We fit out rental housing and hire our machines to other contractors. Screwing gypsum board to studs wears out our fitters, so we need a driverless cart with a collaborative arm that drives the screws.

1. About 20 a year, built to order, each set up for one contractor.
2. It uses our 6 bar coil screw gun. The gun's rear barrel is 54 mm across and 48 mm long, and its nose lies 246 mm ahead of its rear end. The nose presses with 150 N. The arm carries 10 kg, tool included, on an ISO 9409-1-50-4-M6 flange.
3. Screws go in from 300 to 2,200 mm above the floor, within 5 mm of the stud's line.
4. It passes doors 750 mm wide and 2,000 mm high. The cart is no longer than 900 mm.
5. It travels at 0.8 m/s, climbs 3 degrees and crosses 5 mm steps. It works on floors up to 1 degree out of level.
6. People work beside it without a fence. Stop functions meet PL d of ISO 13849-1. Nothing is fixed to floor or wall.
7. It weighs no more than 200 kg.
8. The site gives 100 V and 600 W for everything on the cart. The arm's 200 V amplifiers stay in a floor cabinet, joined by a trailing bundle 34 mm thick with a 72-pole plug.
9. Rooms are dry but full of gypsum dust. IP20 is enough.
10. Building one should cost about 9 million yen.
11. The maker has a general machine, sheet-metal and welding shop with an assembly bay. Outside suppliers mould, form and print plastics, cast and forge metals, extrude, cut gears, wind springs, make circuit boards and apply coatings.

---

**A narrow stance under a high push**

The door fixes the width and the top screw fixes the load. A push of 150 N at 2,200 mm tips the machine with 330 N m. At 169 kg without ballast, with its weight over the middle of feet 464 mm apart, it resists with 169 × 9.81 × 0.232 = 385 N m. That is too close. An arm reaching for the wall moves weight toward it, and I estimate 400 N m or more, still to be tested. So the trigger is freed only when the nose is at least 800 mm from the cart's middle. That alone is only 1.2 times the push; 1.5 is usual against tipping, and 95 N m are missing. A 28 mm steel ballast plate under the control box, its middle 0.365 m from the opposite feet, weighs 28 kg and adds 100 N m. That makes 500, barely the 495 wanted, so the arm's share has to be worked out. The tipping test may still ask for more ballast.

Outriggers would widen the stance, but they need floor space and more movements at every stop. I limit the arm instead. Elbow, wrist and tool stay on the wall side of a plane 700 mm beyond the cart's middle. They move at 250 mm/s at most, and a stop ramps down over 0.4 s before the brakes set.

Four self-locking electric feet lift the cart for work. Each is rated at 1,500 N, most of the whole machine's weight. They meet the floor after 22 of their 40 mm. One degree over the 758 mm diagonal takes 13 mm of the remaining 18.

**Reaching 2,200 mm and still passing the door**

The arm has a 700 mm upper arm and 500 mm from elbow to wrist. With the gun level and its nose at 800 mm, the wrist lies 462 mm from the arm's vertical axis. It can then rise √(1,200² − 462²) = 1,107 mm above the shoulder. The shoulder stands at 1,007 mm, so the gun stops at 2,114 mm.

A longer arm loads a shoulder joint that is already at its limit. A pedestal 250 mm taller brings the folded height, with the upper arm upright, from about 1,810 to 2,060 mm, and the door stops it. A lift with 250 mm of stroke gives about 2,360 mm and keeps the low fold.

**A lift that holds the arm square**

A single mast would carry the arm overhung. Two cheeks with a size 20 rail each put the ball screw directly under the arm's axis. Arm, payload and carriage weigh about 70 kg, or 690 N, against the worm gearmotor's 2,500 N. The stretched arm's 325 N m, over two blocks 118 mm apart on each rail, loads a block with about 1.4 kN.

Cheeks and carriage are 5052 aluminium plate, mostly laser-cut, and welded. Steel would weigh almost three times as much, high up. Welding pulls plate out of true, so the seats for rails, blocks and nut are milled afterwards. The deck is the opposite case: 15 mm steel, about 20 kg where weight helps.

**Six joints from one pattern**

Each joint stacks a frameless motor, brake, hat-type strain-wave gear with crossed-roller bearing, and torque sensor round a hollow shaft. The bearing carries the link's tilting load and the leads pass through the middle.

- J1 and J2 have size 32 gears at 160:1, rated at 280 N m and limited by the gear. Stretched out, with the payload's centre 150 mm ahead of the flange, J2 carries 10 × 9.81 × 1.48 = 145 N m from the payload and about 180 from the links. That is 325 N m: over its rating, under its 415 N m peak.
- J3 needs about 115 N m. Its motor gives 1.25 × 120 × 0.8 = 120. Those 4% rest on estimated masses, which have to be added up; if they fail, the limit on reach must cover J3 too.
- J4 takes the gun's push on the 162 mm wrist offset, 24 N m. With the forearm level and the payload 323 mm from its axis it holds 32 N m, about 36 with the wrist, against 43. With the wrist under the forearm, push and weight briefly make 24 + 27 = 51 N m, under its 80 N m peak. It shares J3's larger drive because the leads of three motors must pass through it.
- J5 holds 10 kg at 280 mm, 27 N m against 43. J6 takes 4 N m from the bit and 10 N m from a full load 100 mm off its axis, against 22.

On J1 and J2, eight M6 screws clamp the link onto a diamond-coated shim. At 9.2 kN each, 0.45 friction and 28 mm radius they hold about 930 N m, against 483 from the brake.

**Hollow links for twenty sets a year**

The housings turn a corner between two axes and hold a drive. Milling them from solid wastes most of the block and can't follow the inside. Die-casting tools don't pay at this volume. Sand-cast A356 with one core and 5.5 mm walls does it, and only joint faces, seats and openings are machined. Each housing has a face at 45 degrees between its axes, which gives the screwdriver and the hand a way in. The caps are printed in PA12, so they need no mould.

**A cart that keeps its wheels down**

Two 150 mm wheels sit on sprung swing arms between four castors. The spring's 145 N acts at twice the wheel's lever, which gives 290 N. With the drive's own weight that makes about 335 N on each wheel. A wheel can rise or drop 10 mm. Rated torque gives 2 × 6 / 0.075 = 160 N; a 3 degree ramp needs 101 N with the ballast, and rolling some 39 more.

The chassis is 8 mm steel plate. The shell is vacuum-formed ABS in two halves that slide off under the deck after two screws each. A steel band behind the rubber bumper takes the blow.

**Supply, leads and stops**

Wheel peaks of 2 × 18 A at 25.9 V are 930 W, more than the socket gives, so the cart drives from a 30 Ah battery. The control box turns 100 V into 24 V, 20 A for lift, computer, controls and trigger.

The 34 mm bundle ends at the arm's base. Two clamps on a cheek take its pull, and a loop between them and the plug follows the lift. Inside the arm, keyed couplings part the harness behind every drive. The stop button works in two channels, each with its own contactor for trigger and air. A two-channel interlock keeps the arm folded while the cart drives, and the wheels dead while the arm works.

**Building and servicing it**

Drives are built on the bench. The chassis gets its feet, wheels, battery and electrics, then the deck, and on it the ballast with the control box. The column is closed round its carriage and lowered onto the gearmotor; the carriage aligns the cheeks before their bolts are tightened. The arm grows outward from its base, with elbow and forearm joined beforehand; link screws go in before the next drive hides them. Covers, tool, shell and the bundle's clamps go on last. A drive comes out complete with its own length of harness.

**Check against the brief**

The hood and guide for the cable loop, asked for under 4, and the cart board's cover, asked for under 9, are not in the model that follows, and hold up its release. The limits on J2's reach and on the lift's current are settings, and are made before the first machine works.

1. Volume: met. Only castings and shell need patterns or forming tools.
2. Gun and payload: the flange fits, and the 54 mm clamp grips 44 of the barrel's 48 mm. The 150 N push is to be tested at the top screw. Ten kilograms at full stretch is missed as a lasting load: J2 may hold it only for short spells. The arm's controller limits the reach to what J2 holds with 280 N m; whether every screw row stays within it has to be worked out.
3. Height: met by geometry, about 2,360 mm at the top. The low rows lie within the arm's length; its clearance past the cart there is to be tested. The 5 mm accuracy rests on the stereo camera at the flange and is to be tested.
4. Doors: the cart is 578 × 784 mm, and 616 mm wide over the arm's plug. Height is about 1,810 mm. Width is missed with the cable loop in its working place, almost 700 mm from the centre line; someone must draw it in. An angled hood and a guide must keep the loop, and the camera's and trigger's leads beside it, within 400 mm of that line, which leaves 750 − 289 − 400 = 61 mm to steer in; whether the bundle bends so tightly has to be tested. The folded arm's width is to be tested.
5. Travel: 1.0 m/s with the scanner leading, met; toward the lamps the cart only creeps. Ramp not shown: 20 N are left to drag the bundle. Its weight and trailing length have to be worked out; a heavier drag needs stronger wheel motors. Steps and levelling to be tested.
6. Safety: PL d units are chosen, but the functions and the tipping margins are to be tested. Work without a fence isn't shown: each function's PL must be calculated, and contact forces measured to ISO/TS 15066; the gun's nose may need a guard. The price is an arm slower than its joints allow.
7. Mass: the pieces add up to about 197 kg, 28 of them ballast. Only 3 kg are left for the leads and for any more ballast, so the limit may be missed. The leads must be added up before release, and any excess taken off the sole plate. To be weighed.
8. Supply: met by calculation, with 480 W of output at most, or 565 W drawn at an efficiency of 0.85. Left free, the lift would draw the supply up to 30 A or 720 W for up to 4 s as it starts. So its driver is set to give no more than its rated 12 A, which still lifts 2,500 N; with about 6 A for the rest, that stays within the supply's 20 A. The steering computer hangs on this supply, so the cart needs the site's lead to find its way.
9. IP20: missed at the cart board, which lies bare behind a 27 mm slot under the deck, open to a 12.5 mm ball; it needs a cover. The rest is to be tested. The gears are sealed; the boards in the arm are not, and dust is their weak spot; they need a protective coating.
10. Cost: not costed; quotes must show before release whether 9 million yen suffice. Sand castings, laser-cut plate, printed covers, shared drive sizes and bought rails, feet and gearmotors serve it.

design.py (build123d, millimetres) builds the pieces and their assembly, and ends with product, the parts list, where each made piece names the folder of its shop programs. Its other words: bodies: what moves as one, the first standing still; joins: how the copies of a body hold; joints: a tree, each at 0 in the pose drawn; stops: copies that meet at the end of a range; couples: gears, screws, belts and cables; followers: pushed along until they touch; rolls: how it runs on the floor; springs: their two ends; cables: drawn only; order: each copy with the way it comes from, and how far; show: about six seconds of the product at work; along: threaded on before the wire is fixed; yearly: how many are made in a year; spec: the ratings, loads, sizes and flows of such a product; drives: what moves each axis; tools: tool points with their payload. Part 1 of 5:

FILE: design.py
"""A six-axis collaborative arm with a screw gun, on a lift pedestal, on a driverless cart."""

import math
from collections import defaultdict
from functools import cache
from types import SimpleNamespace as Sizes

from build123d import *


# ---------------------------------------------------------------- standard sizes
PITCH = {2: 0.4, 3: 0.5, 4: 0.7, 5: 0.8, 6: 1, 8: 1.25, 12: 1.75}
TAP_DRILL = {3: 2.5, 4: 3.3, 5: 4.2, 6: 5, 8: 6.8, 12: 10.2}
CLEAR = {3: 3.4, 4: 4.5, 5: 5.5, 6: 6.6, 8: 9, 12: 13.5}
CAP_HEAD = {3: 5.5, 4: 7, 5: 8.5, 6: 10, 8: 13, 12: 18}  # ISO 4762
BUTTON_HEAD = {3: 5.7, 4: 7.6, 5: 9.5, 6: 10.5}  # ISO 7380
LOCK_NUT = {4: (7, 3.2, 5), 6: (10, 5.2, 7)}  # ISO 10511 and ISO 7040: across flats, height of the hexagon, height in all
WASHER_M6 = (6.4, 12, 1.6)  # ISO 7089
SUNK_HEAD = 2.24  # ISO 10642, times the thread
PRESS, SLIP, BOND = 0.02, 0.04, 0.06  # on the diameter: interference, locating play, glue line
K5, PILOT_PLAY = 0.01, 0.1  # interference under a ball bearing; play of the large pilots in castings
LEAD = 0.5  # lead-in chamfer

# ---------------------------------------------------------------- arm: axes and pose
ARM_X, SEAT_Z = 62, 732
SHOULDER_Z, UPPER_ARM, FOREARM, WRIST_OFFSET, FLANGE_REACH = 275, 700, 500, 162, 130
POSE = Sizes(base=3, shoulder=-1, elbow=4, roll=-78, bend=-90)
SEAM = 1  # gap between two links
WALL = 5.5  # of the castings
# The pattern maker rounds the cores' edges to R3; they are drawn sharp

# The harness parts behind every drive and in both hubs of the upper arm. A socket clips into the window (l, w) of a steel plate, which stands
# on two spacers; socket and plug each clamp their leads
LARGE_PLUG = Sizes(poles=44, l=28, w=16, deep=12, h=19, stand=26, grams=18)
MIDDLE_PLUG = Sizes(poles=32, l=24, w=14, deep=12, h=16, stand=26, grams=13)
SMALL_PLUG = Sizes(poles=20, l=18, w=9, deep=9, h=13, stand=18, grams=7)
PLUG_PLATE, PLUG_SHELL = Sizes(t=2, rim=5, arm=10, angle=45), Sizes(wall=2, nose=6, clamp=5)

# Frameless motors with their shafts, bearings (bore, outside, width), brakes and boards
M85 = Sizes(size=85, watts=600, grams=670, can=101, bore=56, stack=26, head=7, shield=8, spacer=35, spacer_m=4, spacer_pcd=93, board=80, plugs=31, coupling=LARGE_PLUG,
            front=(35, 47, 7), rear=(30, 42, 7), bearings=(6807, 6806), cam_seat=32, rotor_seat=38, hollow=25, tube=(22, 1), tube_seal=(28, 4),
            brake=Sizes(d=72, h=20, pcd=63, m=4, screw=25, torque=3, grams=480))
M70 = Sizes(size=70, watts=350, grams=340, can=84, bore=46, stack=18, head=6, shield=8, spacer=30, spacer_m=3, spacer_pcd=77, board=70, plugs=27, coupling=MIDDLE_PLUG,
            front=(30, 42, 7), rear=(25, 37, 7), bearings=(6806, 6805), cam_seat=28, rotor_seat=33, hollow=20, tube=(18, 0.5), tube_seal=(24, 3),
            brake=Sizes(d=60, h=17, pcd=52, m=3, screw=25, torque=1.5, grams=290))
M50 = Sizes(size=50, watts=100, grams=135, can=64, bore=33, stack=14, head=5, shield=6, spacer=28, spacer_m=3, spacer_pcd=57, board=62, plugs=24, coupling=SMALL_PLUG,
            front=(20, 32, 7), rear=(17, 26, 5), bearings=(6804, 6803), cam_seat=19, rotor_seat=23, hollow=13, tube=(12, 0.5), tube_seal=(16, 3),
            brake=Sizes(d=44, h=14, pcd=37, m=3, screw=20, torque=0.6, grams=130))
for motor in (M85, M70, M50):  # stations along the axis, from the face that the drive is bolted on
    motor.shield_z = -(2 * motor.head + motor.stack)
    motor.can_z = motor.shield_z - 2
    motor.brake_z = motor.can_z - motor.shield
    motor.shaft_z = motor.brake_z - motor.brake.h - 6
    motor.ring_z = motor.shaft_z - 6
    motor.board_z = motor.brake_z - motor.spacer
    motor.tube_z = motor.board_z - 4
    motor.lug_r = motor.size / 2 + 2.5
    motor.brake_seat, motor.ring_seat = motor.rear[0] - 0.5, motor.rear[0] - 1
    motor.ring = motor.rear[0] + 9
    motor.lead_r = (motor.bore + motor.size) / 4
SEAL_W, LEAD_NOTCH, BOARD_T = 5, (6, 9), 1.6  # shaft seal, motor lead's notch (wide, deep)
FLAT, SHIM_ROOM, END_PLAY, SLEEVE = 0.6, 1, 0.04, 0.3  # the rotor shaft's driving flats, the room of its shim and its end play; wall of the leads' sleeve
STATOR_LEDGE = 1  # the stator stops on it, and its end windings stay 2 from the metal
THERMISTOR_X, GAUGE_PLUG_Y, LUG_ANGLE = 13, 5, -22.5  # sockets on a joint board, and the end shield's earth lug
LUG_T, LOCK_WASHERS = 0.8, 1.8  # an earth lug, and the captive washers of its screw
RING = Sizes(w=5, m=2, screw=4, screw_z=1.5)  # encoder rings: the set screw lies beside the track
BRAKE_NOTCH = Sizes(x=9, d=6)  # in a joint board's edge, for the brake's lead

# Hat-type strain wave gears with their crossed roller bearings, and the torque sensors on them
G32 = Sizes(size=32, motor=M85, ratio=160, grams=(195, 300, 440, 930, 970), d=142, pcd=132, m=5, screws=(35, 45, 30), flange=8, hat=3, ring=25, spline=13, out=110, out_pcd=100,
            bore=118, rim=10, rim_n=16, hub=68, hub_pcd=56, hub_m=6, hub_n=8, hub_screw=20, floor=10, way=40, dowel=5, neck_hole=10, neck_pcd=79)
G25 = Sizes(size=25, motor=M70, ratio=120, grams=(105, 170, 280, 350, 370), d=110, pcd=102, m=4, screws=(25, 35, 30), flange=7, hat=3, ring=16, spline=14, out=85, out_pcd=77,
            bore=92, rim=8, rim_n=8, hub=52, hub_pcd=42, hub_m=5, hub_n=8, hub_screw=16, floor=9, way=32, dowel=4, neck_hole=7.5, neck_pcd=61)
G20 = Sizes(size=20, motor=M50, ratio=100, grams=(60, 100, 190, 160, 160), d=90, pcd=84, m=3, screws=(18, 25, 25), flange=6, hat=2, ring=11, spline=14, out=70, out_pcd=62,
            bore=75, rim=7, rim_n=8, hub=40, hub_pcd=32, hub_m=4, hub_n=6, hub_screw=16, floor=8, way=24, dowel=3, neck_hole=6, neck_pcd=48)
G17 = Sizes(size=17, motor=M50, ratio=80, grams=(50, 70, 125, 135, 120), d=80, pcd=74, m=3, screws=(18, 25, 25), flange=6, hat=2, ring=11, spline=12, out=60, out_pcd=54,
            bore=68, rim=7, rim_n=8, hub=32, hub_pcd=24, hub_m=3, hub_n=6, hub_screw=10, floor=4, way=14, dowel=3, neck_hole=5, neck_pcd=40)
HUB_PILOT, SPIGOT, GROOVE, FRICTION_SHIM = 2, 2, (3, 5), 0.1  # link on sensor, sensor on gear, gauge leads' groove, shims on both faces of the sensor
NECKS, GAUGE, POTTING_SKIN = 20, Sizes(count=4, t=0.3, h=3, arc=100), 0.2  # a torque sensor's necks, the gauges on their flanks and the potting's skin under them
AMPLIFIER = Sizes(l=9, w=6, h=2.5, inset=3.6, angles=(225, 315))  # one for each gauge bridge, on the sensor's rim
for gear in (G32, G25, G20, G17):
    gear.mouth = gear.flange + gear.hat + gear.ring
    gear.sensor_z = gear.mouth + 1 + gear.spline
    gear.hub_z = gear.sensor_z + gear.rim + gear.m + 1 + HUB_PILOT
    gear.hub_top = gear.hub_z - FRICTION_SHIM
    gear.recess = gear.sensor_z + SPIGOT + 0.5
    gear.rim_face = gear.sensor_z + FRICTION_SHIM
    gear.rim_z = gear.sensor_z + gear.rim
    gear.cup = round(gear.size * 2.54)
    gear.race = (gear.pcd + gear.out_pcd) / 2 - 2
    gear.spigot = gear.out_pcd - 2 * gear.m
    gear.hat_pilot = gear.pcd - 3 * gear.m
    gear.skirt = gear.d + 2
    gear.spot = gear.hub_pcd + CAP_HEAD[gear.hub_m] + 1
    gear.thread = gear.screws[1] - gear.mouth + 1
CAM_Z = {85: (38, 49), 70: (29, 40), 50: (21, 31)}  # the wave generator's seat on each rotor shaft
DOWEL_DEPTH, SEAT_DOWEL = 6, Sizes(angle=15, depth=7)  # of the dowels that clock a link on its sensor and a drive in its seat
QUARTER = -90  # turns a drive's lead notch from y to x
MARK = Sizes(w=3, deep=1.5, l=4)  # notches on both sides of a seam, which line up at the axis's zero

# Housings: neck a takes a joint's output, neck b holds a drive, and the cap lies between them at 45 degrees.
# A neck is (radius, length); the bend between the two swells by bulge.
SHOULDER = Sizes(a=(86, 103), b=(86, 112), bulge=3, gear_a=G32, gear_b=G32, rim=113, face=45, cap=108, dome=34, mark=-1)
ELBOW = Sizes(a=(67, 95), b=(72, 112), bulge=5, gear_a=G25, gear_b=G25, rim=103, face=43, cap=98, dome=35, mark=-1)
WRIST = Sizes(a=(53, 92), b=(47, 91), bulge=6, gear_a=G20, gear_b=G17, rim=86, face=36, cap=83, dome=28, mark=1)
BOWL = [(1, 0), (0.985, 0.17), (0.88, 0.42), (0.68, 0.66), (0.4, 0.82)]  # radius and depth, in rim radii
DOME = [(1, 0.08), (0.93, 0.33), (0.7, 0.67), (0.35, 0.92), (0, 1)]  # radius and height of caps and covers
RIM_LAND, RIM_DEPTH, CAP_INSET, CAP_SCREWS, CAP_M, COVER_WALL = 20, 11, 14, 6, 3, 2.5
BLEND, HUB_BLEND = 14, 20
BUTTON_D, BUTTON_AT = 16, (-38, 34)  # teach buttons, across the wrist cap

# Links: a hub is its outline (radius, y) from the joint outward; a tube's rows are (z, y, half width, half depth).
LOWER_HUB = [(86, 168), (84, 198), (75, 221), (60, 234)]
UPPER_HUB = [(72, 164), (70, 191), (62, 212), (50, 224)]
WRIST_HUB = [(53, 4), (52, 28), (49, 44), (45, 54)]
UPPER_TUBE = [(20, 175, 68, 54), (110, 175, 59, 54), (200, 175, 54, 53), (300, 175, 51, 51), (400, 174, 48, 48), (500, 173, 45, 45), (590, 172, 45, 44), (685, 170, 55, 46)]
FORE_TUBE = [(-96, 0, 67, 67), (-160, 0, 62, 62), (-225, 0, 54, 54), (-290, 1, 46, 46), (-355, 3, 43, 43), (-420, 3, 43, 43), (-490, 2, 46, 43)]
COVER_LAND, COVER_DOME = 16, 10
HATCH = Sizes(z=-232, w=54, l=80, corner=12, lap=6, t=2, screws=96, boss=3)  # over J4's plug, on the forearm's +y side
# Straps: the place along the link, and the angles of the outer cable, the buckle and a loose tail
STRAPS = {"upper": ((135, 0, 140), (152, 0, 140), (572, -92, 140), (592, -96, 140)), "fore": ((-292, 8, 215, 40),), "flange": (24.5, -20, 160)}
STRAP = Sizes(w=9, t=2, buckle=(12, 5), tail=16)
OUTER_CABLE = 6
WRAP = Sizes(d=34, pitch=42, seam=4)  # the spiral wrap of the bundles
# Two clamps on a cheek's rib take the pull of the trailing bundle off the arm's plug, and keep the loop for the lift's stroke.
# Their bolts stand along the rib's slanted edge, inset from it; reach is from bolt to bundle
BUNDLE_CLAMP = Sizes(w=25, t=2, bore=39, liner=3, ear=12, reach=40, inset=14, along=(240, 150))

FOOT_ROWS = [(0, 114, 7), (24, 112, 6), (48, 107, 3.7), (70, 100, 2.5), (90, 95, 2)]  # z, half width, fullness
FOOT_BOLTS, FOOT_PAD, FOOT_SPOT, FOOT_ROOF, FOOT_BORE, NECK_PCD, NECK_THREAD = 184, 22, 26, 12, 134, 154, 16
EARTH_AT, ARM_EARTH = (0, 76), (-G32.hub_pcd / 2, 0)  # under the foot's roof, and on the floor of the upper arm's lower hub
FOOT_DOWELS, NECK_DOWEL = [(70, 92), (-70, -92)], (0, -NECK_PCD / 2)  # 8 and 6 thick
FOOT_SOCKET = Sizes(d=8.05, slot=10, deep=11)  # the foot takes the seat's first dowel in a hole, and the second in a slot that points at it
NECK = [(94, 90), (85, 130), (81, 171)]  # radius, z
PLUG_PAD = Sizes(x=119, w=112, h=76, z=40, hole=44, screws=(88, 44))
FLANGE = Sizes(d=74, skirt=92, pcd=50, pilot=31.5, dowel=6, m=6)  # ISO 9409-1-50-4-M6

# ---------------------------------------------------------------- tool: z along the bit from the flange, y up
ADAPTER_T, ADAPTER_PILOT = 12, 4
CLAMP = Sizes(w=78, h=36, z=(12, 70), cap_z=(26, 70), bore=54, corner=10, gap=1, screws=(66, 24), back=(27, -24))
GUN = Sizes(rear=24, body=(72, 166), d=66, nose=270, grip=124, grip_end=-204, drum=(214, -160), drum_d=104)
CAMERA = Sizes(w=175, h=50, deep=52, y=120, z=112, screws=(32, 30))

# ---------------------------------------------------------------- cart
SHELL = Sizes(w=522, l=728, r=76, z=24, top=205, low=188, step=(-72, -52), draft=3, edge=14, wall=3.2, opening=(424, (-295, 270)))
SHELL_JOINT, RUNNER = Sizes(y=-46, gap=0.5), Sizes(l=26, y=20, h=16)  # its two parts meet at the foot of the step, and slide off under the deck
SONAR_PITCH, SONAR_Z, LAMP_X, LAMP_Z, SIDE_SONAR, PANEL_AT = 84, 150, 125, (105, 143), (-278, 148), (-136, 110)
WINDOWS = Sizes(sonar=(9, 34, 4), lamp=(80, 32, 4), signal=(62, 28, 4), side=(46, 42, 4), panel=(96, 66, 24))  # wide, high, corner
BUMPER = Sizes(w=28, z=(24, 70))
CHASSIS = Sizes(w=486, l=692, r=62, z=100, t=8, well=(42, 232, 84))
BAND, HANGER = Sizes(w=510, l=716, r=70, t=5, z=(25, 55)), Sizes(t=8, w=38, side=110, end=85)  # the flat bar behind the bumper
WHEEL = Sizes(d=150, w=40, x=205, shaft=18)
SWING = Sizes(x=158, t=20, reach=115, tail_z=54, swing=5, nose=24, pin=12, bush=16, bolts=64, pilot=40)  # the wheel rises and drops by 10
SPRING = Sizes(wire=2.5, d=22, coils=20, free=154, fitted=100)  # 145 N as fitted: 335 N under each drive wheel, 225 N at full drop
SPRING_CUP = Sizes(bore=28, d=36, roof=4, hole=16)
CASTOR = Sizes(at=(184, 228), plate=62, holes=46, d=75, w=25, trail=25)  # as far out as they can swivel
FOOT_JACK = Sizes(at=(232, 300), d=30, h=68, ram=20, stroke=40, clear=22, case=(72, 32), motor=(28, 60), screws=(22, 62), gland=(42, 10))  # the feet that it works on
PIVOT = Sizes(w=44, l=50, base=8, screws=(32, 36))
DECK_POST, SHELL_POSTS = Sizes(d=30, at=(190, 185)), Sizes(d=16, at=(150, 328))
BATTERY = Sizes(w=240, l=160, h=92, y=175, screws=(262, 120))
SCANNER = Sizes(y=300, body=80, head=72, h=86, stand=20, hole=78, w=64, l=50, foot=22, t=2, screws=32)
CART_BOARD = Sizes(w=130, l=90, y=-250, screws=(120, 80), lift=12,
                   plugs={"battery": (36, 32), "left drive": (-30, 32), "right drive": (4, 32), "box": (-52, 4), "safety": (56, 12), "lamps": (22, -34), "sonars": (-22, -34)},
                   buses={"left": (-43, 26), "right": (52, -20)})
CART_SAFETY = Sizes(w=80, l=56, h=40, ear=12, at=(108, -245))
BRANCH_FUSES, TILT_SENSOR = Sizes(w=44, l=28, h=26, ear=12, at=(-20, 48)), Sizes(w=40, l=30, h=20, ear=12, at=(0, -36))  # on the chassis's spine
SHELL_SOCKET, SHELL_JUNCTION = Sizes(w=36, l=24, h=22, ear=12, at=[(-105, -275), (-105, 290)]), Sizes(w=130, l=30, h=16, y=-320)
DRIVER = Sizes(w=120, l=70, h=36, at=(85, -140))
DECK = Sizes(x=(-245, 215), y=(-295, 285), z=215, t=15)
DECK_Z = DECK.z + DECK.t
FLOOR_Z = CHASSIS.z + CHASSIS.t

# ---------------------------------------------------------------- pedestal, about the arm's axis
SOLE = Sizes(x=(-72, 153), t=15, screws=[(-52, -118), (-52, 118), (130, -265), (130, -110), (130, 110), (130, 255)])
SOLE_Z = DECK_Z + SOLE.t
CHEEK = Sizes(w=120, rib=6, inner=148, outer=(250, 190), web=(172, 12), foot=12, cap=14, top=877, bolts=[(x, y) for x in (-36, 36) for y in (203, 235)])
RAIL = Sizes(w=20, h=17, length=480, pitch=60, block=(63, 79, 30), holes=(53, 40))  # size 20 profile rail
RAIL_TOP, STROKE = CHEEK.top - CHEEK.cap, 250
BLOCK_Z = (455, RAIL_TOP - STROKE - RAIL.block[1] / 2)
CARRIAGE = Sizes(w=120, z=405, side=12, face=8, inset=6, floor=20, seat=19, gusset=(44, 250, 8), gusset_y=72)
GUIDE_SEAT = Sizes(deep=2, spare=4, past=10, corner=8)  # milled for rails and blocks after welding; each lies against the seat's shoulder
RAIL_Y = CHEEK.web[0] + GUIDE_SEAT.deep
CARRIAGE_Y = RAIL_Y - RAIL.block[2] + GUIDE_SEAT.deep
JACK = Sizes(w=124, h=130, holes=(100, 150), motor_z=58, offset=30, journal=15, stop=46, collar=11)
EDGE = Sizes(l=116, w=15, h=12)  # safety edges, where the carriage passes the cheeks' caps and closes on the gearmotor
BALL_NUT = Sizes(screw=20, lead=10, d=36, flange=58, t=10, sunk=5.5, pcd=47, length=54, play=0.6)
SCREW_COVER = Sizes(bore=40, d=60, closed=32, spigot=3)  # a telescopic spiral spring, from the gearmotor's spigot into a recess of the carriage's floor
JUNCTION, GROMMET = Sizes(w=64, h=118, deep=56, z=328, screws=70), 16

# ---------------------------------------------------------------- control box, about the middle of its floor
BOX = Sizes(w=224, l=572, h=156, t=1.5, r=1.5, lip=24, lid=15, at=(-133, -8), feet=(150, 520), lid_screws=(194, 510))
FAN = Sizes(x=75, z=94, d=38, holes=32)
SLOT, FILTER = Sizes(w=188, h=24, z=40, screws=204), Sizes(y=232, z=58, w=60, h=54)
ENTRIES = {"mains": (-84, 8), "lift": (-72, 8), "camera": (-60, OUTER_CABLE), "controller": (-49, 6), "trigger": (-39, 3), "interlock": (-29, 4.5)}  # along the slot, diameter
STOP_AT, TOWER_AT = (-42, -170), (34, -36)  # the arm's seat comes down 26 beside the tower
BALLAST = Sizes(t=28, hole=40)  # the plate under the box, with a hole for the leads through the box's floor
BOX_Z = DECK_Z + BALLAST.t
STIFFENER = Sizes(w=172, y=(-215, 30), t=4)  # under the lid
FLOOR_HOLE, FLOOR_GROMMET, BOX_EARTH, LID_EARTH = (0, -215), Sizes(d=20, bore=13), (-72, -222), (-20, -236)
DIN_RAILS = [("Supply rail", 0, 222, 104), ("DIN rail", -52, -15, 360), ("DIN rail", 52, -15, 360)]  # x, y and length of the 35 mm top-hat rails, EN 60715
RAIL_END = 8  # from a rail's end to its stud


# ================================================================ sketches and cutters
def bevelled(points):
    """Corners (r, z) of a closed outline; one with a third number is chamfered by it."""
    corners = []
    for before, point, after in zip(points[-1:] + points, points, points[1:] + points[:1]):
        if len(point) == 2:
            corners.append(point)
            continue
        for other in (before, after):
            share = point[2] / math.dist(point[:2], other[:2])
            corners.append(tuple(p + (o - p) * share for p, o in zip(point[:2], other)))
    return corners


def half_section(points, plane=Plane.XZ):
    with BuildSketch(plane) as sketch:
        Polygon(*bevelled(points), align=None)
    return sketch.sketch


def curved_section(*runs):
    """A half section from corners and lists of points that a curve runs through."""
    ends = [(run[0], run[-1]) if isinstance(run, list) else (run, run) for run in runs]
    with BuildSketch(Plane.XZ) as sketch:
        with BuildLine():
            for run, (start, _), (_, last) in zip(runs, ends, ends[-1:] + ends):
                if start != last:
                    Line(last, start)
                if isinstance(run, list):
                    Spline(*run)
        make_face()
    return sketch.sketch


def spun(section, plane=Plane.XY):
    with BuildPart() as solid:
        revolve(section, Axis.Z)
    return solid.part.moved(plane.location)


def tube_section(bore, d, z0, z1, chamfer=0):
    edge = (chamfer,) if chamfer else ()
    inner = edge if bore else ()
    return half_section([(bore / 2, z0, *inner), (d / 2, z0, *edge), (d / 2, z1, *edge), (bore / 2, z1, *inner)])


def circle_of(d, count, start=0):
    return [(d / 2 * math.cos(math.radians(start + 360 * k / count)), d / 2 * math.sin(math.radians(start + 360 * k / count))) for k in range(count)]


def corners_of(w, l, x=0, y=0):
    return [(x + i * w / 2, y + j * l / 2) for i, j in ((-1, -1), (1, -1), (1, 1), (-1, 1))]


def bores(points, d, z0, z1, plane=Plane.XY, mode=Mode.SUBTRACT):
    """Round holes (or bosses) at points of a plane, between two heights over it."""
    with BuildSketch(plane.offset(z0)) as sketch:
        with Locations(*points):
            Circle(d / 2)
    extrude(sketch.sketch, z1 - z0, dir=plane.z_dir, mode=mode)


def blind_threads(points, m, depth, plane):
    """Tapped holes down into a plane, each drilled four pitches deeper."""
    floor = -depth - 4 * PITCH[m]
    hole = spun(half_section([(0, 0), (m / 2, 0), (m / 2, -depth), (TAP_DRILL[m] / 2, -depth), (TAP_DRILL[m] / 2, floor), (0, floor - 0.18 * TAP_DRILL[m])]))
    with Locations(*[plane.location * Pos(x, y) for x, y in points]):
        add(hole, mode=Mode.SUBTRACT)


def block(x, y, z, corner=0, mode=Mode.ADD, plane=Plane.XY):
    """A block between the limits x, y and z, with its upright corners rounded."""
    with BuildSketch(plane.offset(z[0])) as sketch:
        with Locations((sum(x) / 2, sum(y) / 2)):
            RectangleRounded(x[1] - x[0], y[1] - y[0], corner) if corner else Rectangle(x[1] - x[0], y[1] - y[0])
    extrude(sketch.sketch, z[1] - z[0], dir=plane.z_dir, mode=mode)


def span(size, middle=0):
    return (middle - size / 2, middle + size / 2)


def facing(way, origin=(0, 0, 0)):
    """The plane square to a direction; its x is the piece's X where it can be, else Y."""
    return Plane(origin, x_dir=(0, 1, 0) if abs(way[0]) == 1 else (1, 0, 0), z_dir=way)


DOWN, SIDE, SLANT = facing((0, 0, -1)), facing((0, 1, 0)), facing((0, -1, 1))


# ================================================================ standard parts
def hex_socket(across, z0, z1):
    with BuildSketch(Plane.XY.offset(z0)) as sketch:
        RegularPolygon(across / 2, 6, major_radius=False)
    extrude(sketch.sketch, z1 - z0, mode=Mode.SUBTRACT)


def make_cap_screw(m, length):
    with BuildPart() as screw:
        revolve(half_section([(0, -length), (m / 2, -length, 0.12 * m), (m / 2, 0), (CAP_HEAD[m] / 2, 0), (CAP_HEAD[m] / 2, m, 0.09 * m), (0, m)]), Axis.Z)
        hex_socket(0.8 * m, 0.45 * m, m)
    return screw.part


def make_earth_screw(m, length):
    """A cap screw with its captive washers on z = 0: a toothed one that bites the lug, and a spring washer that makes up for settling."""
    with BuildPart() as screw:
        add(make_cap_screw(m, length).moved(Pos(0, 0, LOCK_WASHERS)))
        bores([(0, 0)], 2 * m, 0, LOCK_WASHERS / 2, mode=Mode.ADD)
        bores(circle_of(2 * m, 8), 0.35 * m, 0, LOCK_WASHERS / 2)
        bores([(0, 0)], CAP_HEAD[m] + 0.2, LOCK_WASHERS / 2, LOCK_WASHERS, mode=Mode.ADD)
    return screw.part


def make_button_screw(m, length):
    r = BUTTON_HEAD[m] / 2
    with BuildPart() as screw:
        revolve(half_section([(0, -length), (m / 2, -length, 0.12 * m), (m / 2, 0), (r, 0), (r, 0.08 * m), (0.85 * r, 0.28 * m), (0.45 * r, 0.55 * m), (0, 0.55 * m)]), Axis.Z)
        hex_socket(0.6 * m, 0.15 * m, m)
    return screw.part


def make_sunk_screw(m, length):
    r = SUNK_HEAD * m / 2
    with BuildPart() as screw:
        revolve(half_section([(0, -length), (m / 2, -length, 0.1 * m), (m / 2, m / 2 - r), (r, 0), (0, 0)]), Axis.Z)
        hex_socket(0.6 * m, -0.45 * m, 0)
    return screw.part


def make_set_screw(m, length):
    with BuildPart() as screw:
        revolve(half_section([(0, -length), (m / 2, -length, 0.15 * m), (m / 2, 0), (0, 0)]), Axis.Z)
        hex_socket(0.45 * m, -0.5 * m, 0)
    return screw.part


def make_dowel(d, length):
    with BuildPart() as dowel:
        revolve(tube_section(0, d, 0, length, 0.1 * d), Axis.Z)
    return dowel.part


def make_spacer(m, length, stud):
    """Hexagon spacer: a stud below z = 0 and a tapped hole in its top."""
    with BuildPart() as spacer:
        with BuildSketch():
            RegularPolygon({3: 2.75, 4: 3.5}[m], 6, major_radius=False)
        extrude(amount=length)
        bores([(0, 0)], m, -stud, 0, mode=Mode.ADD)
        bores([(0, 0)], m, length - 8, length)
    return spacer.part


def make_key(w, length):
    with BuildPart() as key:
        Box(w, w, length, align=(Align.CENTER, Align.CENTER, Align.MIN))  # DIN 6885 B
    return key.part


def make_earth_lug(m):
    """A ring terminal on z = 0, its barrel toward +x."""
    with BuildPart() as lug:
        bores([(0, 0)], 2 * m, 0, LUG_T, mode=Mode.ADD)
        block((0, 15), span(4), (0, LUG_T))
        block((8, 15), span(4), (0, 3.6))
        bores([(0, 0)], m + 0.3, 0, LUG_T)
    return lug.part


def raceway(d, z, depth, play):
    """The band of rolling elements, drawn as a ridge of the inner ring."""
    return [(d / 2 + play, z - depth), (d / 2 + depth + play, z), (d / 2 + play, z + depth)]


def make_bearing_inner(bore, d, w):
    part = bore + 0.4 * (d - bore)
    with BuildPart() as ring:
        revolve(half_section([(bore / 2, 0, 0.3), (part / 2, 0), *raceway(part, w / 2, 1.4, 0), (part / 2, w), (bore / 2, w, 0.3)]), Axis.Z)
    return ring.part


def make_bearing_outer(bore, d, w):
    part = bore + 0.4 * (d - bore)
    with BuildPart() as ring:
        revolve(half_section([(d / 2, 0, 0.3), (d / 2, w, 0.3), (part / 2 + 0.05, w), *raceway(part, w / 2, 1.4, 0.05)[::-1], (part / 2 + 0.05, 0)]), Axis.Z)
    return ring.part


# ================================================================ joint drives
# All in the drive's frame: z = 0 is the face that it is bolted on, +z points to the output.
def gear_holes(g):
    """The gear's own four screws, and the eight that hold the drive in its link."""
    holes = circle_of(g.pcd, 12)
    return holes[::3], [hole for k, hole in enumerate(holes) if k % 3]


def rim_holes(g):
    return circle_of(g.out_pcd, g.rim_n, 180 / g.rim_n)


def hub_holes(g):
    return circle_of(g.hub_pcd, g.hub_n, 22.5 if g.hub_n == 8 else 0)


def hub_dowel(g):
    return [(0, g.hub_pcd / 2)]


def drive_dowel(g, turn=0):
    return circle_of(g.pcd, 1, SEAT_DOWEL.angle + turn)


def neck_holes(g):
    return circle_of(g.neck_pcd, NECKS)


def lug_hole(m):
    return circle_of(2 * m.lug_r, 1, LUG_ANGLE)


def spacer_holes(m):
    return circle_of(m.spacer_pcd, 4, 45)


def brake_holes(m):
    return circle_of(m.brake.pcd, 3, 90)


def seal_seat(m):
    return m.front[0] + 8


def motor_housing_profile(g):
    m = g.motor
    bearing, nose = m.front[2], m.front[2] + 2 + SEAL_W
    return [(m.size / 2 + BOND / 2, m.can_z, LEAD), (m.can / 2, m.can_z, LEAD), (m.can / 2, 0), (g.d / 2 - PILOT_PLAY / 2, 0, LEAD), (g.d / 2 - PILOT_PLAY / 2, g.flange, 0.3),
            (g.hat_pilot / 2 - SLIP / 2, g.flange), (g.hat_pilot / 2 - SLIP / 2, g.flange + 1, 0.3), (m.front[1] / 2 + 3, g.flange + 1), (m.front[1] / 2 + 3, nose, LEAD),
            (seal_seat(m) / 2, nose, LEAD), (seal_seat(m) / 2, nose - SEAL_W), (m.front[0] / 2 + 3, nose - SEAL_W), (m.front[0] / 2 + 3, bearing),
            (m.front[1] / 2, bearing), (m.front[1] / 2, 0, LEAD), (m.size / 2 - STATOR_LEDGE, 0), (m.size / 2 - STATOR_LEDGE, -m.head), (m.size / 2 + BOND / 2, -m.head)]


def make_motor_housing(g):
    m, (own, through) = g.motor, gear_holes(g)
    with BuildPart() as housing:
        revolve(half_section(motor_housing_profile(g)), Axis.Z)
        bores(own, g.m, 0, g.flange)
        bores(through, CLEAR[g.m], 0, g.flange)
        bores(drive_dowel(g), g.dowel + 0.05, 0, g.flange)
        blind_threads(spacer_holes(m), m.spacer_m, 2 * m.spacer_m + 1, facing((0, 0, -1), (0, 0, m.can_z)))
        block(span(LEAD_NOTCH[0]), (m.size / 2 - 1, m.can), (m.can_z, m.can_z + LEAD_NOTCH[1]), mode=Mode.SUBTRACT)
    return housing.part


def bearing_seats(m):
    """Diameter, from and to; the front one is the lip seal's track too."""
    return [(m.rear[0] + K5, m.brake_z - 1, m.shield_z), (m.front[0] + K5, 0, CAM_Z[m.size][0])]


def driving_seats(m):
    """Two flats carry the torque. The brake's disc floats on its pair; retaining compound holds the wave generator on its shoulder."""
    return [(m.brake_seat, m.shaft_z, m.brake_z - 1), (m.cam_seat, *CAM_Z[m.size])]


def rotor_shaft_profile(m, stock=0):
    """stock: left a side on the bearing seats, for grinding."""
    cam, collar, (rear, front), (seal, seal_w) = CAM_Z[m.size], m.rotor_seat / 2 + 1.5, bearing_seats(m), m.tube_seal
    seats = [(m.ring_seat - BOND, m.shaft_z, m.shaft_z + 5), (m.brake_seat - BOND, m.shaft_z + 5, m.brake_z - 1), rear, (m.rear[0] + 3, m.shield_z, m.shield_z + 1),
             (m.rotor_seat - BOND, m.shield_z + 1, -m.head), (2 * collar, -m.head, -2), (m.front[0] + 3, -2, 0), front, (m.cam_seat - BOND, *cam)]
    outside = []
    for k, (d, z0, z1) in enumerate(seats):
        rises, falls = k == 0 or d > seats[k - 1][0] + 1, k == len(seats) - 1 or d > seats[k + 1][0] + 1
        more = stock * (seats[k] in (rear, front))
        if seats[k] == rear:  # a lead-in ramp from the brake's seat
            z0 += 2 * (0.3 + stock)
        outside += [(d / 2 + more, z0, 0.25 + more) if rises else (d / 2 + more, z0), (d / 2 + more, z1, 0.25 + more) if falls else (d / 2 + more, z1)]
    return [(m.hollow / 2, m.shaft_z), *outside, (seal / 2, cam[1], 0.3), (seal / 2, cam[1] - seal_w), (m.hollow / 2, cam[1] - seal_w)]


def make_rotor_shaft(m):
    with BuildPart() as shaft:
        revolve(half_section(rotor_shaft_profile(m)), Axis.Z)
        for d, z0, z1 in driving_seats(m):
            for side in (-1, 1):
                block(sorted((side * (d / 2 - FLAT - BOND / 2), side * d)), span(d), (z0, z1), mode=Mode.SUBTRACT)
    return shaft.part


def flats_in_bore(d, z0, z1):
    for side in (-1, 1):
        block(sorted((side * (d / 2 - FLAT), side * (d / 2 + 1))), span(2 * math.sqrt(d * FLAT)), (z0, z1))


def end_shield_profile(m):
    floor = m.shield_z - m.rear[2] - SHIM_ROOM
    return [(m.rear[1] / 2 - 2, m.brake_z, 0.3), (m.can / 2, m.brake_z, LEAD), (m.can / 2, m.can_z), (m.size / 2, m.can_z), (m.size / 2, m.shield_z, LEAD),
            (m.rear[1] / 2, m.shield_z, LEAD), (m.rear[1] / 2, floor), (m.rear[1] / 2 - 2, floor)]


def make_end_shield(m):
    with BuildPart() as shield:
        revolve(half_section(end_shield_profile(m)), Axis.Z)
        bores(spacer_holes(m), CLEAR[m.spacer_m], m.brake_z, m.can_z)
        bores(brake_holes(m), m.brake.m, m.brake_z, m.shield_z)
        bores(lug_hole(m), 3, m.brake_z, m.can_z)
        block(span(LEAD_NOTCH[0]), (m.size / 2 - 1, m.can), (m.brake_z, m.shield_z), 2, Mode.SUBTRACT)
    return shield.part


def tube_top(g):
    return g.hub_z - GROOVE[1] - 1


def torque_sensor_profile(g):
    d, wall = g.motor.tube
    return [(d / 2 + BOND / 2, g.recess, LEAD), (g.spigot / 2 + SLIP / 2, g.recess), (g.spigot / 2 + SLIP / 2, g.rim_face, 0.3), (g.out / 2, g.rim_face, 0.3), (g.out / 2, g.rim_z, 0.3),
            (g.hub / 2 - SLIP / 2, g.rim_z), (g.hub / 2 - SLIP / 2, g.hub_top, LEAD), (d / 2 - wall, g.hub_top, 1), (d / 2 - wall, tube_top(g)), (d / 2 + BOND / 2, tube_top(g))]


def make_torque_sensor(g):
    """A ring of holes leaves only thin necks between rim and hub: 30 to 60 MPa on their flanks at the rated torque, 0.3 to 0.6 mV/V.
    The leads of its two amplifiers run in a groove to the bore."""
    with BuildPart() as sensor:
        revolve(half_section(torque_sensor_profile(g)), Axis.Z)
        bores(neck_holes(g), g.neck_hole, g.recess, g.rim_z)
        bores(rim_holes(g), CLEAR[g.m], g.sensor_z, g.hub_z)
        bores(hub_holes(g), g.hub_m, g.sensor_z, g.hub_z)
        bores(hub_dowel(g), g.dowel, g.hub_z - DOWEL_DEPTH, g.hub_z)
        block(span(GROOVE[0]), (-g.neck_pcd / 2, 0), (g.hub_z - GROOVE[1], g.hub_z), mode=Mode.SUBTRACT)
    return sensor.part


def gauge_places(g):
    """Opposite gauges make one bridge, which cancels the link's tilting moment."""
    return [Rot(0, 0, 360 * k / GAUGE.count) * Pos(g.neck_pcd / 2, 0) * Rot(0, 0, 90 + 180 / NECKS) for k in range(GAUGE.count)]


def make_strain_gauge(g, backing=0):
    """A half bridge on the wall of a hole, about the hole's axis: a grid on each side of the neck's waist, which lies toward +x."""
    r, z = g.neck_hole / 2 - 0.02, span(GAUGE.h, (g.recess + g.rim_z) / 2)
    with BuildPart() as gauge:
        revolve(half_section([(r - GAUGE.t, z[0]), (r + backing, z[0]), (r + backing, z[1]), (r - GAUGE.t, z[1])], Plane.XZ.rotated((0, 0, -GAUGE.arc / 2))), Axis.Z, GAUGE.arc)
    return gauge.part


def amplifier_places(g):
    return [Rot(0, 0, angle) * Pos(g.out / 2 - AMPLIFIER.inset, 0, g.rim_z) for angle in AMPLIFIER.angles]


def make_gauge_amplifier():
    with BuildPart() as amplifier:
        block(span(AMPLIFIER.w), span(AMPLIFIER.l), (0, AMPLIFIER.h), 1)
    return amplifier.part


def make_sensor_seal(g):
    """Soft potting, poured from the gear's side. It fills each hole between the necks and holds on its whole wall, so the grease stays in the gear
    and the gauges lie buried. Its skin stands clear of the gear, so that no torque passes by it."""
    pocket = make_strain_gauge(g, backing=1)
    with BuildPart() as seal:
        revolve(tube_section(g.neck_pcd - g.neck_hole - 4, g.spigot + SLIP, g.recess - POTTING_SKIN, g.recess), Axis.Z)
        bores(neck_holes(g), g.neck_hole, g.recess, g.rim_z, mode=Mode.ADD)
        with Locations(*gauge_places(g)):
            add(pocket, mode=Mode.SUBTRACT)
    return seal.part


def make_rim_shim(g):
    """Diamond-coated, and fitted dry. At a friction of 0.45, with 6.5 kN in an M5, 4 in an M4 and 2.3 in an M3, the rim's screws hold
    2340, 550, 250 and 220 N m on the four sizes, against the 483, 182, 61 and 49 of their brakes."""
    with BuildPart() as shim:
        revolve(tube_section(g.spigot + 0.2, g.out - 1, g.sensor_z, g.rim_face), Axis.Z)
        bores(rim_holes(g), CLEAR[g.m], g.sensor_z, g.rim_face)
    return shim.part


def make_friction_shim(g):
    """Diamond-coated: at a friction of 0.45 the hub's screws hold 930, 490, 170 and 70 N m on the four sizes."""
    with BuildPart() as shim:
        revolve(tube_section(g.way, g.hub - 1, g.hub_top, g.hub_z), Axis.Z)
        bores(hub_holes(g), CLEAR[g.hub_m], g.hub_top, g.hub_z)
        bores(hub_dowel(g), g.dowel + 0.1, g.hub_top, g.hub_z)
    return shim.part


def make_cable_tube(g):
    d, wall = g.motor.tube
    with BuildPart() as tube:
        revolve(tube_section(d - 2 * wall, d, g.motor.tube_z, tube_top(g)), Axis.Z)
    return tube.part


def make_tube_bush(m):
    """Carries the cable tube's free end in the board, and so keeps the output ring true to the read head."""
    bore, r, back = m.tube[0] / 2 + BOND / 2, m.tube[0] / 2 + 1 - BOND / 2, m.board_z - BOARD_T
    with BuildPart() as bush:
        revolve(half_section([(bore, m.board_z, 0.3), (r, m.board_z), (r, back), (r + 0.6, back), (r + 0.6, back - 1), (bore, back - 1)]), Axis.Z)
    return bush.part


def make_lead_sleeve(g):
    """Lines the way through sensor and tube. It is slit, and its ends are flared over their edges."""
    (d, wall), rear, front = g.motor.tube, g.motor.tube_z - 0.1, g.hub_top
    r = d / 2 - wall - 0.05
    with BuildPart() as sleeve:
        revolve(half_section([(r, rear), (r + 0.7, rear - 0.7), (r + 0.7 - SLEEVE, rear - 0.9), (r - SLEEVE, rear), (r - SLEEVE, front - 0.9), (r + 1.2 - SLEEVE, front + 0.5), (r + 1.2, front + 0.3), (r, front - 0.9)]), Axis.Z)
        block(span(1), (0, d), (rear - 1, front + 1), mode=Mode.SUBTRACT)
    return sleeve.part


def make_joint_board(m):
    """Parts on top; the encoder head hangs under it."""
    with BuildPart() as board:
        with BuildSketch():
            Circle(m.can / 2 + 0.5)
            Rectangle(m.board, m.board, mode=Mode.INTERSECT)
            Circle(m.tube[0] / 2 + 1, mode=Mode.SUBTRACT)
        extrude(amount=BOARD_T)
        bores(spacer_holes(m), m.spacer_m + 0.3, 0, BOARD_T)
        bores([(BRAKE_NOTCH.x, -m.board / 2)], BRAKE_NOTCH.d, 0, BOARD_T)
    return board.part


def make_stator(m):
    top, bottom, coil = -m.head, -m.head - m.stack, m.head - 2
    with BuildPart() as stator:
        revolve(tube_section(m.bore, m.size, bottom, top), Axis.Z)
        with BuildSketch(Plane.XY.offset(bottom - coil)):
            with PolarLocations(m.lead_r - 1, 12, 0):
                RectangleRounded((m.size - m.bore) / 2 - 4.5, 0.22 * m.bore, 1.5)
        extrude(amount=m.stack + 2 * coil)
    return stator.part


def make_rotor(m):
    with BuildPart() as rotor:
        revolve(tube_section(m.rotor_seat, m.bore - 1, -m.head - m.stack, -m.head), Axis.Z)
        with BuildSketch(Plane.XY.offset(-m.head)):
            with PolarLocations(m.bore / 2, 10):
                Rectangle(5, 1.5)
        extrude(amount=-m.stack, mode=Mode.SUBTRACT)  # gaps between the magnets
    return rotor.part


def make_brake(m):
    b, z, hub = m.brake, m.brake_z, m.brake_seat / 2 + 3
    disc = b.pcd / 2 - b.m
    with BuildPart() as brake:
        revolve(half_section([(hub, z), (b.d / 2, z), (b.d / 2, z - b.h, LEAD), (hub, z - b.h), (hub, z - 5), (disc + 0.5, z - 5), (disc + 0.5, z - 2), (hub, z - 2)]), Axis.Z)
        bores(brake_holes(m), CLEAR[b.m], z - b.h, z)
    return brake.part


def make_brake_disc(m):
    z, bore, disc = m.brake_z, m.brake_seat / 2, m.brake.pcd / 2 - m.brake.m
    with BuildPart() as brake_disc:
        revolve(half_section([(bore, z - 1), (bore + 2.9, z - 1), (bore + 2.9, z - 2.1), (disc, z - 2.1), (disc, z - 4.9), (bore + 2.9, z - 4.9), (bore + 2.9, z - 12), (bore, z - 12, 0.3)]), Axis.Z)
        flats_in_bore(m.brake_seat, z - 12, z - 1)
    return brake_disc.part


def make_bearing_shim(m):
    """With it each bearing stops the shaft one way, against the 260 N with which the gear pulls and pushes it."""
    ring = m.shield_z - m.rear[2]
    with BuildPart() as shim:
        revolve(tube_section(m.rear[1] - 4, m.rear[1] - 0.2, ring - SHIM_ROOM + END_PLAY, ring), Axis.Z)
    return shim.part


def plug_plate_holes(*pcds):
    return [hole for pcd in pcds for hole in circle_of(pcd, 2, PLUG_PLATE.angle)]


def plug_plate_outline(c, m, *pcds):
    """A frame round the window of the coupling c, and two arms to its spacers."""
    with BuildSketch() as sketch:
        RectangleRounded(c.l + 2 * PLUG_PLATE.rim, c.w + 2 * PLUG_PLATE.rim, PLUG_PLATE.rim)
        SlotCenterToCenter(max(pcds), PLUG_PLATE.arm, rotation=PLUG_PLATE.angle)
        RectangleRounded(c.l, c.w, 1, mode=Mode.SUBTRACT)
        with Locations(*plug_plate_holes(*pcds)):
            Circle(CLEAR[m] / 2, mode=Mode.SUBTRACT)
    return sketch.sketch


def drive_plate_outline(m):
    return plug_plate_outline(m.coupling, m.spacer_m, m.spacer_pcd)


def make_plug_plate(m):
    return plate(drive_plate_outline(m), PLUG_PLATE.t)


def hub_plate_outline():
    """It fits either hub of the upper arm."""
    return plug_plate_outline(MIDDLE_PLUG, 3, G25.hub_pcd, G32.hub_pcd)


def make_hub_plate():
    return plate(hub_plate_outline(), PLUG_PLATE.t)


def make_harness_socket(c):
    """Its shoulder lies under the plate on z = 0, and its nose clips through the window. The leads leave the clamp toward -z."""
    with BuildPart() as socket:
        block(span(c.l + 2), span(c.w + 2), (PLUG_SHELL.clamp - c.deep, 0), 3)
        block(span(c.l), span(c.w + 2), (-c.deep, PLUG_SHELL.clamp - c.deep), c.w / 2)  # cable clamp
        block(span(c.l - 0.2), span(c.w - 0.2), (0, PLUG_PLATE.t + PLUG_SHELL.nose), 0.9)
        with BuildPart(mode=Mode.PRIVATE) as barbs:
            clip_barbs(c.l / 2, c.w, PLUG_PLATE.t + 0.05)
        add(mirror(barbs.part, Plane.XY, mode=Mode.PRIVATE))
    return socket.part


def plug_exit(c):
    """The middle of the clamp's mouth."""
    return c.l / 2 + PLUG_SHELL.wall + PLUG_SHELL.clamp, 0, PLUG_PLATE.t + c.h / 2


def make_harness_plug(c):
    """A low hood that latches over the socket's nose. The leads leave its clamp toward +x."""
    (mouth, _, middle), t, wall = plug_exit(c), PLUG_PLATE.t, PLUG_SHELL.wall
    with BuildPart() as plug:
        block(span(c.l + 2 * wall), span(c.w + 2 * wall), (t, t + c.h), 2)
        bores([(0, middle)], c.h - 0.4, 0, mouth, Plane.YZ, Mode.ADD)  # cable clamp
        block((-c.l / 2 - wall - 1.5, 0), span(6), (t + 2, t + c.h - 2))  # latch
        block(span(c.l), span(c.w), (t, t + PLUG_SHELL.nose), 1, Mode.SUBTRACT)
        block(span(c.l / 2 + 1), span(c.w + 1.6), (t, t + PLUG_SHELL.nose), mode=Mode.SUBTRACT)
    return plug.part


def make_encoder_ring(m, bore, z):
    with BuildPart() as ring:
        revolve(tube_section(bore, m.ring, z, z + RING.w, 0.2), Axis.Z)
        bores([(0, z + RING.screw_z)], RING.m, 0, m.ring, Plane.YZ)
    return ring.part


def make_motor_ring(m):
    return make_encoder_ring(m, m.ring_seat, m.shaft_z)


def make_output_ring(m):
    return make_encoder_ring(m, m.tube[0] + SLIP, m.ring_z)


def make_encoder_head(m):
    with BuildPart() as head:
        block(span(10), (-m.ring / 2 - 6.5, -m.ring / 2 - 0.5), (m.board_z, m.shaft_z + RING.w), 1)
    return head.part


def lip_seal(shaft, bore, z, w, squeeze):
    """Free sizes: the case is 0.1 larger than its bore, the lip smaller than its shaft."""
    lip, outside, case = shaft / 2, bore / 2 + 0.05, 0.3 * (bore - shaft) / 2
    with BuildPart() as seal:
        revolve(half_section([(outside, z), (outside, z + w), (outside - case, z + w), (outside - case, z + 0.3 * w), (lip + 1.25 * case, z + 0.3 * w), (lip + case, z + 0.8 * w),
                              (lip - squeeze, z + 0.7 * w), (lip + case / 2, z)]), Axis.Z)
    return seal.part


def make_shaft_seal(m):
    return lip_seal(m.front[0], seal_seat(m), m.front[2] + 2, SEAL_W, 0.3)


def make_tube_seal(m):
    """Keeps the gear's grease out of the gap between rotor shaft and cable tube."""
    d, w = m.tube_seal
    return lip_seal(m.tube[0], d, CAM_Z[m.size][1] - w, w, 0.25)


def make_flexspline(g):
    z, cup, pilot = g.flange, g.cup / 2, g.hat_pilot / 2
    with BuildPart() as flexspline:
        revolve(half_section([(g.d / 2 - 0.2, z), (g.d / 2 - 0.2, z + g.hat), (cup, z + g.hat), (cup, g.sensor_z - 1), (cup - 0.7, g.sensor_z - 1), (cup - 0.7, z + g.hat - 0.7), (pilot, z + g.hat - 0.7), (pilot, z)]), Axis.Z)
        bores(circle_of(g.pcd, 12), CLEAR[g.m], z, z + g.hat)
    return flexspline.part


def make_wave_generator(g):
    (z0, z1), bore, cup = CAM_Z[g.motor.size], g.motor.cam_seat / 2, g.cup / 2 - 0.75
    with BuildPart() as generator:
        revolve(half_section([(bore, z0, 0.2), (bore + 4, z0), (bore + 4, z0 + 2), (cup, z0 + 2, LEAD), (cup, z1, LEAD), (bore, z1)]), Axis.Z)
        flats_in_bore(g.motor.cam_seat, z0, z1)
    return generator.part


def make_circular_spline(g):
    z = g.sensor_z
    with BuildPart() as spline:
        revolve(half_section([(g.cup / 2 + 0.05, g.mouth + 1), (g.out / 2, g.mouth + 1), (g.out / 2, z, 0.3), (g.spigot / 2, z), (g.spigot / 2, z + SPIGOT, 0.3), (g.cup / 2 + 0.05, z + SPIGOT)]), Axis.Z)
        bores(rim_holes(g), CLEAR[g.m], g.mouth, z)
    return spline.part


def make_roller_inner(g):
    z, race = g.flange + g.hat, g.race / 2
    with BuildPart() as ring:
        revolve(half_section([(g.cup / 2 + 1.5, z + 1), (race, z + 1), *raceway(g.race, z + 0.4 * g.ring, 0.2 * g.ring, 0), (race, g.mouth + 1), (g.cup / 2 + 1.5, g.mouth + 1)]), Axis.Z)
        bores(rim_holes(g), g.m, g.mouth - 8.5, g.mouth + 1)
    return ring.part


def make_roller_outer(g):
    z, race, outside = g.flange + g.hat, g.race / 2 + 0.05, g.d / 2 - 0.2
    with BuildPart() as ring:
        revolve(half_section([(race, z), (outside, z), (outside, g.mouth, 0.3), (race + 2.5, g.mouth), (race + 2.5, g.mouth - 3), (race, g.mouth - 3), *raceway(g.race, z + 0.4 * g.ring, 0.2 * g.ring, 0.05)[::-1]]), Axis.Z)
        bores(circle_of(g.pcd, 12), CLEAR[g.m], z, g.mouth)
    return ring.part


def make_output_seal(g):
    race = g.race / 2
    with BuildPart() as seal:
        revolve(half_section([(race + 0.8, g.mouth - 3), (race + 2.55, g.mouth - 3), (race + 2.55, g.mouth), (race + 0.8, g.mouth), (race - 0.4, g.mouth - 2)]), Axis.Z)
    return seal.part


# ================================================================ arm castings
STOCK = 2.5  # left on cast faces that are machined
SLOPE = 0.06  # draft of cored faces


def seat_block(g, r, plane):
    """The ring that a drive is bolted on."""
    back = -g.thread - 4 * PITCH[g.m] - 4
    return spun(half_section([(g.bore / 2, back, 2), (r, back - 0.4 * (r - g.bore / 2)), (r, g.mouth + 30), (g.bore / 2, g.mouth + 30)]), plane)


def floor_block(g, r, plane):
    """The floor that a torque sensor's hub is screwed to."""
    way, top = g.way / 2 - STOCK, g.hub_z + g.floor + 2
    return spun(half_section([(way, g.mouth - 30), (r, g.mouth - 30), (r, top + SLOPE * (r - way)), (way, top)]), plane)

def seat_profile(g):
    return [(0, 0), (g.d / 2, 0), (g.d / 2, g.mouth - LEAD), (g.d / 2 + LEAD, g.mouth), (0, g.mouth)]


def skirt_profile(g):
    face, floor, top = g.mouth + SEAM, g.hub_z - HUB_PILOT, g.hub_z + g.floor
    return [(0, face), (g.skirt / 2 + LEAD, face), (g.skirt / 2, face + LEAD), (g.skirt / 2, floor), (g.hub / 2, floor, LEAD), (g.hub / 2, g.hub_z),
            (g.way / 2, g.hub_z), (g.way / 2, top), (g.spot / 2, top), (g.spot / 2, top + 4), (0, top + 4)]


def zero_mark(g, plane, r):
    """On the rim of radius r, toward -x if r is negative."""
    block(sorted((r - math.copysign(MARK.deep, r), r + math.copysign(5, r))), span(MARK.w), (g.mouth - MARK.l, g.mouth + SEAM + MARK.l), 1.4, Mode.SUBTRACT, plane)


def machine_seat(g, plane, rim, turn=0):
    add(spun(half_section(seat_profile(g)), plane), mode=Mode.SUBTRACT)
    blind_threads(gear_holes(g)[1], g.m, g.thread, plane)
    bores(drive_dowel(g, turn), g.dowel, -SEAT_DOWEL.depth, 0, plane)
    zero_mark(g, plane, -rim)


def machine_skirt(g, plane, rim, side=-1):
    add(spun(half_section(skirt_profile(g)), plane), mode=Mode.SUBTRACT)
    bores(hub_holes(g), CLEAR[g.hub_m], g.hub_z - 1, g.hub_z + g.floor + 1, plane)
    bores(hub_dowel(g), g.dowel + 0.05, g.hub_z - 1, g.hub_z + g.floor + 1, plane)
    zero_mark(g, plane, side * rim)


def blended(trunk, *branches, radius):
    """One body, with the creases where the branches meet the trunk rounded."""
    with BuildPart() as body:
        add(trunk)
        add(list(branches))
        if radius:
            fillet(body.edges(Select.NEW), radius)
    return body.part


def output_plane(h):
    return Plane.XY.offset(-h.a[1] - SEAM - h.gear_a.mouth)


def drive_plane(h):
    return SIDE.offset(h.b[1] - h.gear_b.mouth)


def cap_holes(h):
    return circle_of(2 * (h.rim - CAP_INSET), CAP_SCREWS)


def housing_body(h, wall=0, past=0):
    """The housing's skin, or with a wall the room in it; past lifts the cap's face."""
    (ra, la), (rb, lb) = h.a, h.b
    with BuildPart() as bend:
        for k in range(9):
            turn = math.radians(90 * k / 8)
            c, s = math.cos(turn), math.sin(turn)
            with BuildSketch(Plane((0, lb - lb * c, la * s - la), x_dir=(0, c, -s), z_dir=(0, s, c))):
                Circle(ra * c * c + rb * s * s + h.bulge * math.sin(2 * turn) ** 2 - wall)
        loft()
    curve = [(r * (h.rim - wall), h.face - depth * (h.rim - wall)) for r, depth in BOWL]
    bowl = spun(curved_section((0, h.face + 40), (curve[0][0], h.face + 40), curve, (0, curve[-1][1])), SLANT)
    with BuildPart() as body:
        add(blended(bend.part, bowl, radius=BLEND + wall))
        split(bisect_by=SLANT.offset(h.face + past), keep=Keep.BOTTOM)
    return body.part


def housing_room(h):
    way, floor = h.rim - RIM_LAND, h.face - RIM_DEPTH
    with BuildPart() as room:
        add(housing_body(h, WALL, 1))
        add(floor_block(h.gear_a, h.a[0] + 12, output_plane(h)), mode=Mode.SUBTRACT)
        add(seat_block(h.gear_b, h.b[0] + 12, drive_plane(h)), mode=Mode.SUBTRACT)
        add(spun(half_section([(way, floor, 2), (h.rim, floor - 8), (h.rim, h.face + 5), (way, h.face + 5)]), SLANT), mode=Mode.SUBTRACT)
    return room.part


def make_housing(h):
    with BuildPart() as housing:
        add(housing_body(h))
        add(housing_room(h), mode=Mode.SUBTRACT)
        machine_skirt(h.gear_a, output_plane(h), h.a[0], h.mark)
        machine_seat(h.gear_b, drive_plane(h), h.b[0], QUARTER)
        blind_threads(cap_holes(h), CAP_M, 7, SLANT.offset(h.face))
    return housing.part


def make_shoulder_housing():
    return make_housing(SHOULDER)


def make_elbow_housing():
    return make_housing(ELBOW)


def make_wrist_housing():
    return make_housing(WRIST)


def hub_body(outline, start, z, wall=0, past=0):
    """A link's hub about an axis along Y at height z, from its joint face at y = start to its cover's face."""
    r, end = outline[0][0] - wall, outline[-1][1]
    curve = [(p[0] - wall * (1 + 0.2 * k), p[1]) for k, p in enumerate(outline)]
    return spun(curved_section((0, start - past), (r, start - past), curve, (curve[-1][0] - past, end + past) if past else curve[-1], (0, end + past)), facing((0, 1, 0), (0, 0, z)))


def tube_body(rows, wall=0):
    with BuildPart() as tube:
        for z, y, a, b in rows:
            with BuildSketch(Plane.XY.offset(z)):
                with Locations((0, y)):
                    Ellipse(a - wall, b - wall) if a != b else Circle(a - wall)
        loft()
    return tube.part


def tube_row(rows, z):
    """The middle, half width and half depth of a link's tube at a height between its rows."""
    first, second = next(pair for pair in zip(rows, rows[1:]) if (pair[0][0] - z) * (pair[1][0] - z) <= 0)
    return [p + (q - p) * (z - first[0]) / (second[0] - first[0]) for p, q in zip(first[1:], second[1:])]


def cover_plane(outline, z):
    return facing((0, 1, 0), (0, outline[-1][1], z))


def cover_holes(outline):
    return circle_of(2 * outline[-1][0] - COVER_LAND - 2, 3, 90)


def cover_block(outline, z):
    way = outline[-1][0] - COVER_LAND
    return spun(half_section([(way, -RIM_DEPTH - 1, 2), (way + 45, -RIM_DEPTH - 12), (way + 45, 5), (way, 5)]), cover_plane(outline, z))


HUB_Y = SHOULDER.b[1] + SEAM
UPPER_HUBS = [(LOWER_HUB, 0, G32), (UPPER_HUB, UPPER_ARM, G25)]
WRIST_SEAM = WRIST_OFFSET - WRIST.a[1] - SEAM
ROLL_PLANE = output_plane(ELBOW)
BEND_PLANE = facing((0, -1, 0), (0, G20.mouth - WRIST_SEAM, -FOREARM))


def hub_plane(g, z):
    return facing((0, 1, 0), (0, HUB_Y - SEAM - g.mouth, z))


def hub_spacer_holes(g):
    return circle_of(g.hub_pcd, 2, PLUG_PLATE.angle + QUARTER)


def upper_arm_body():
    return blended(tube_body(UPPER_TUBE), *[hub_body(outline, HUB_Y, z) for outline, z, _ in UPPER_HUBS], radius=HUB_BLEND)


def upper_arm_room():
    with BuildPart() as room:
        add([tube_body(UPPER_TUBE, WALL), *[hub_body(outline, HUB_Y, z, WALL, 1) for outline, z, _ in UPPER_HUBS]])
        for outline, z, g in UPPER_HUBS:
            add(floor_block(g, outline[0][0] - 3, hub_plane(g, z)), mode=Mode.SUBTRACT)
            add(cover_block(outline, z), mode=Mode.SUBTRACT)
    return room.part


def make_upper_arm():
    with BuildPart() as arm:
        add(upper_arm_body())
        add(upper_arm_room(), mode=Mode.SUBTRACT)
        for outline, z, g in UPPER_HUBS:
            machine_skirt(g, hub_plane(g, z), outline[0][0])
            blind_threads(cover_holes(outline), CAP_M, 7, cover_plane(outline, z))
            bores(hub_spacer_holes(g), 3, g.hub_z - 1, g.hub_z + g.floor + 1, hub_plane(g, z))
        bores([ARM_EARTH], 4, G32.hub_z - 1, G32.hub_z + G32.floor + 1, hub_plane(G32, 0))
    return arm.part


def forearm_body():
    return blended(tube_body(FORE_TUBE), hub_body(WRIST_HUB, -WRIST_SEAM, -FOREARM), radius=HUB_BLEND)


def forearm_room():
    with BuildPart() as room:
        add([tube_body(FORE_TUBE, WALL), hub_body(WRIST_HUB, -WRIST_SEAM, -FOREARM, WALL, 1)])
        add(seat_block(G25, FORE_TUBE[0][2], ROLL_PLANE), mode=Mode.SUBTRACT)
        add(seat_block(G20, WRIST_HUB[0][0] - 2, BEND_PLANE), mode=Mode.SUBTRACT)
        add(cover_block(WRIST_HUB, -FOREARM), mode=Mode.SUBTRACT)
    return room.part


HATCH_PLANE = facing((0, 1, 0), (0, 0, HATCH.z))


def hatch_screws():
    """The planes of the forearm's skin at the hatch's two screws."""
    heights = span(HATCH.screws, HATCH.z)
    return [facing((0, 1, 0), (0, round(y + depth, 1), z)) for z, (y, _, depth) in ((z, tube_row(FORE_TUBE, z)) for z in heights)]


def make_forearm():
    with BuildPart() as arm:
        add(forearm_body())
        add(forearm_room(), mode=Mode.SUBTRACT)
        machine_seat(G25, ROLL_PLANE, FORE_TUBE[0][2])
        machine_seat(G20, BEND_PLANE, WRIST_HUB[0][0], QUARTER)
        blind_threads(cover_holes(WRIST_HUB), CAP_M, 7, cover_plane(WRIST_HUB, -FOREARM))
        block(span(HATCH.w), span(HATCH.l), (0, FORE_TUBE[0][2]), HATCH.corner, Mode.SUBTRACT, HATCH_PLANE)
        for plane in hatch_screws():
            bores([(0, 0)], CAP_M, -2 * WALL, WALL, plane)
    return arm.part


def squircle(half, fullness):
    """From a circle at a fullness of 2 toward a square."""
    turns = [math.radians(a) for a in range(0, 360, 9)]
    reach = [half / (abs(math.cos(t)) ** fullness + abs(math.sin(t)) ** fullness) ** (1 / fullness) for t in turns]
    return [(r * math.cos(t), r * math.sin(t)) for r, t in zip(reach, turns)]


FOOT_H = FOOT_ROWS[-1][0]
PLUG_PLANE = facing((1, 0, 0), (PLUG_PAD.x, 0, PLUG_PAD.z))
BASE_PLANE = Plane.XY.offset(SHOULDER_Z + output_plane(SHOULDER).origin.Z)
FOOT_ROOM = [(0, 0), (101, 0), (98, 45), (88, FOOT_H - FOOT_ROOF - STOCK, 4), (FOOT_BORE / 2 - STOCK, FOOT_H - FOOT_ROOF - STOCK), (FOOT_BORE / 2 - STOCK - 1, FOOT_H + 5), (0, FOOT_H + 5)]


def foot_body(rows=FOOT_ROWS, stock=0):
    pad, draft = PLUG_PAD, math.tan(math.radians(2))
    with BuildPart() as body:
        for z, half, fullness in rows:
            with BuildSketch(Plane.XY.offset(z)):
                with BuildLine():
                    Spline(*squircle(half, fullness), periodic=True)
                make_face()
        loft()
        for z in (rows[0][0], pad.h):  # the connector's pad
            with BuildSketch(Plane.XY.offset(z)):
                Polygon((60, z * draft - pad.w / 2), (pad.x + stock * (2 - z / pad.h), z * draft - pad.w / 2), (pad.x + stock * (2 - z / pad.h), pad.w / 2 - z * draft), (60, pad.w / 2 - z * draft), align=None)
        loft()
    return body.part
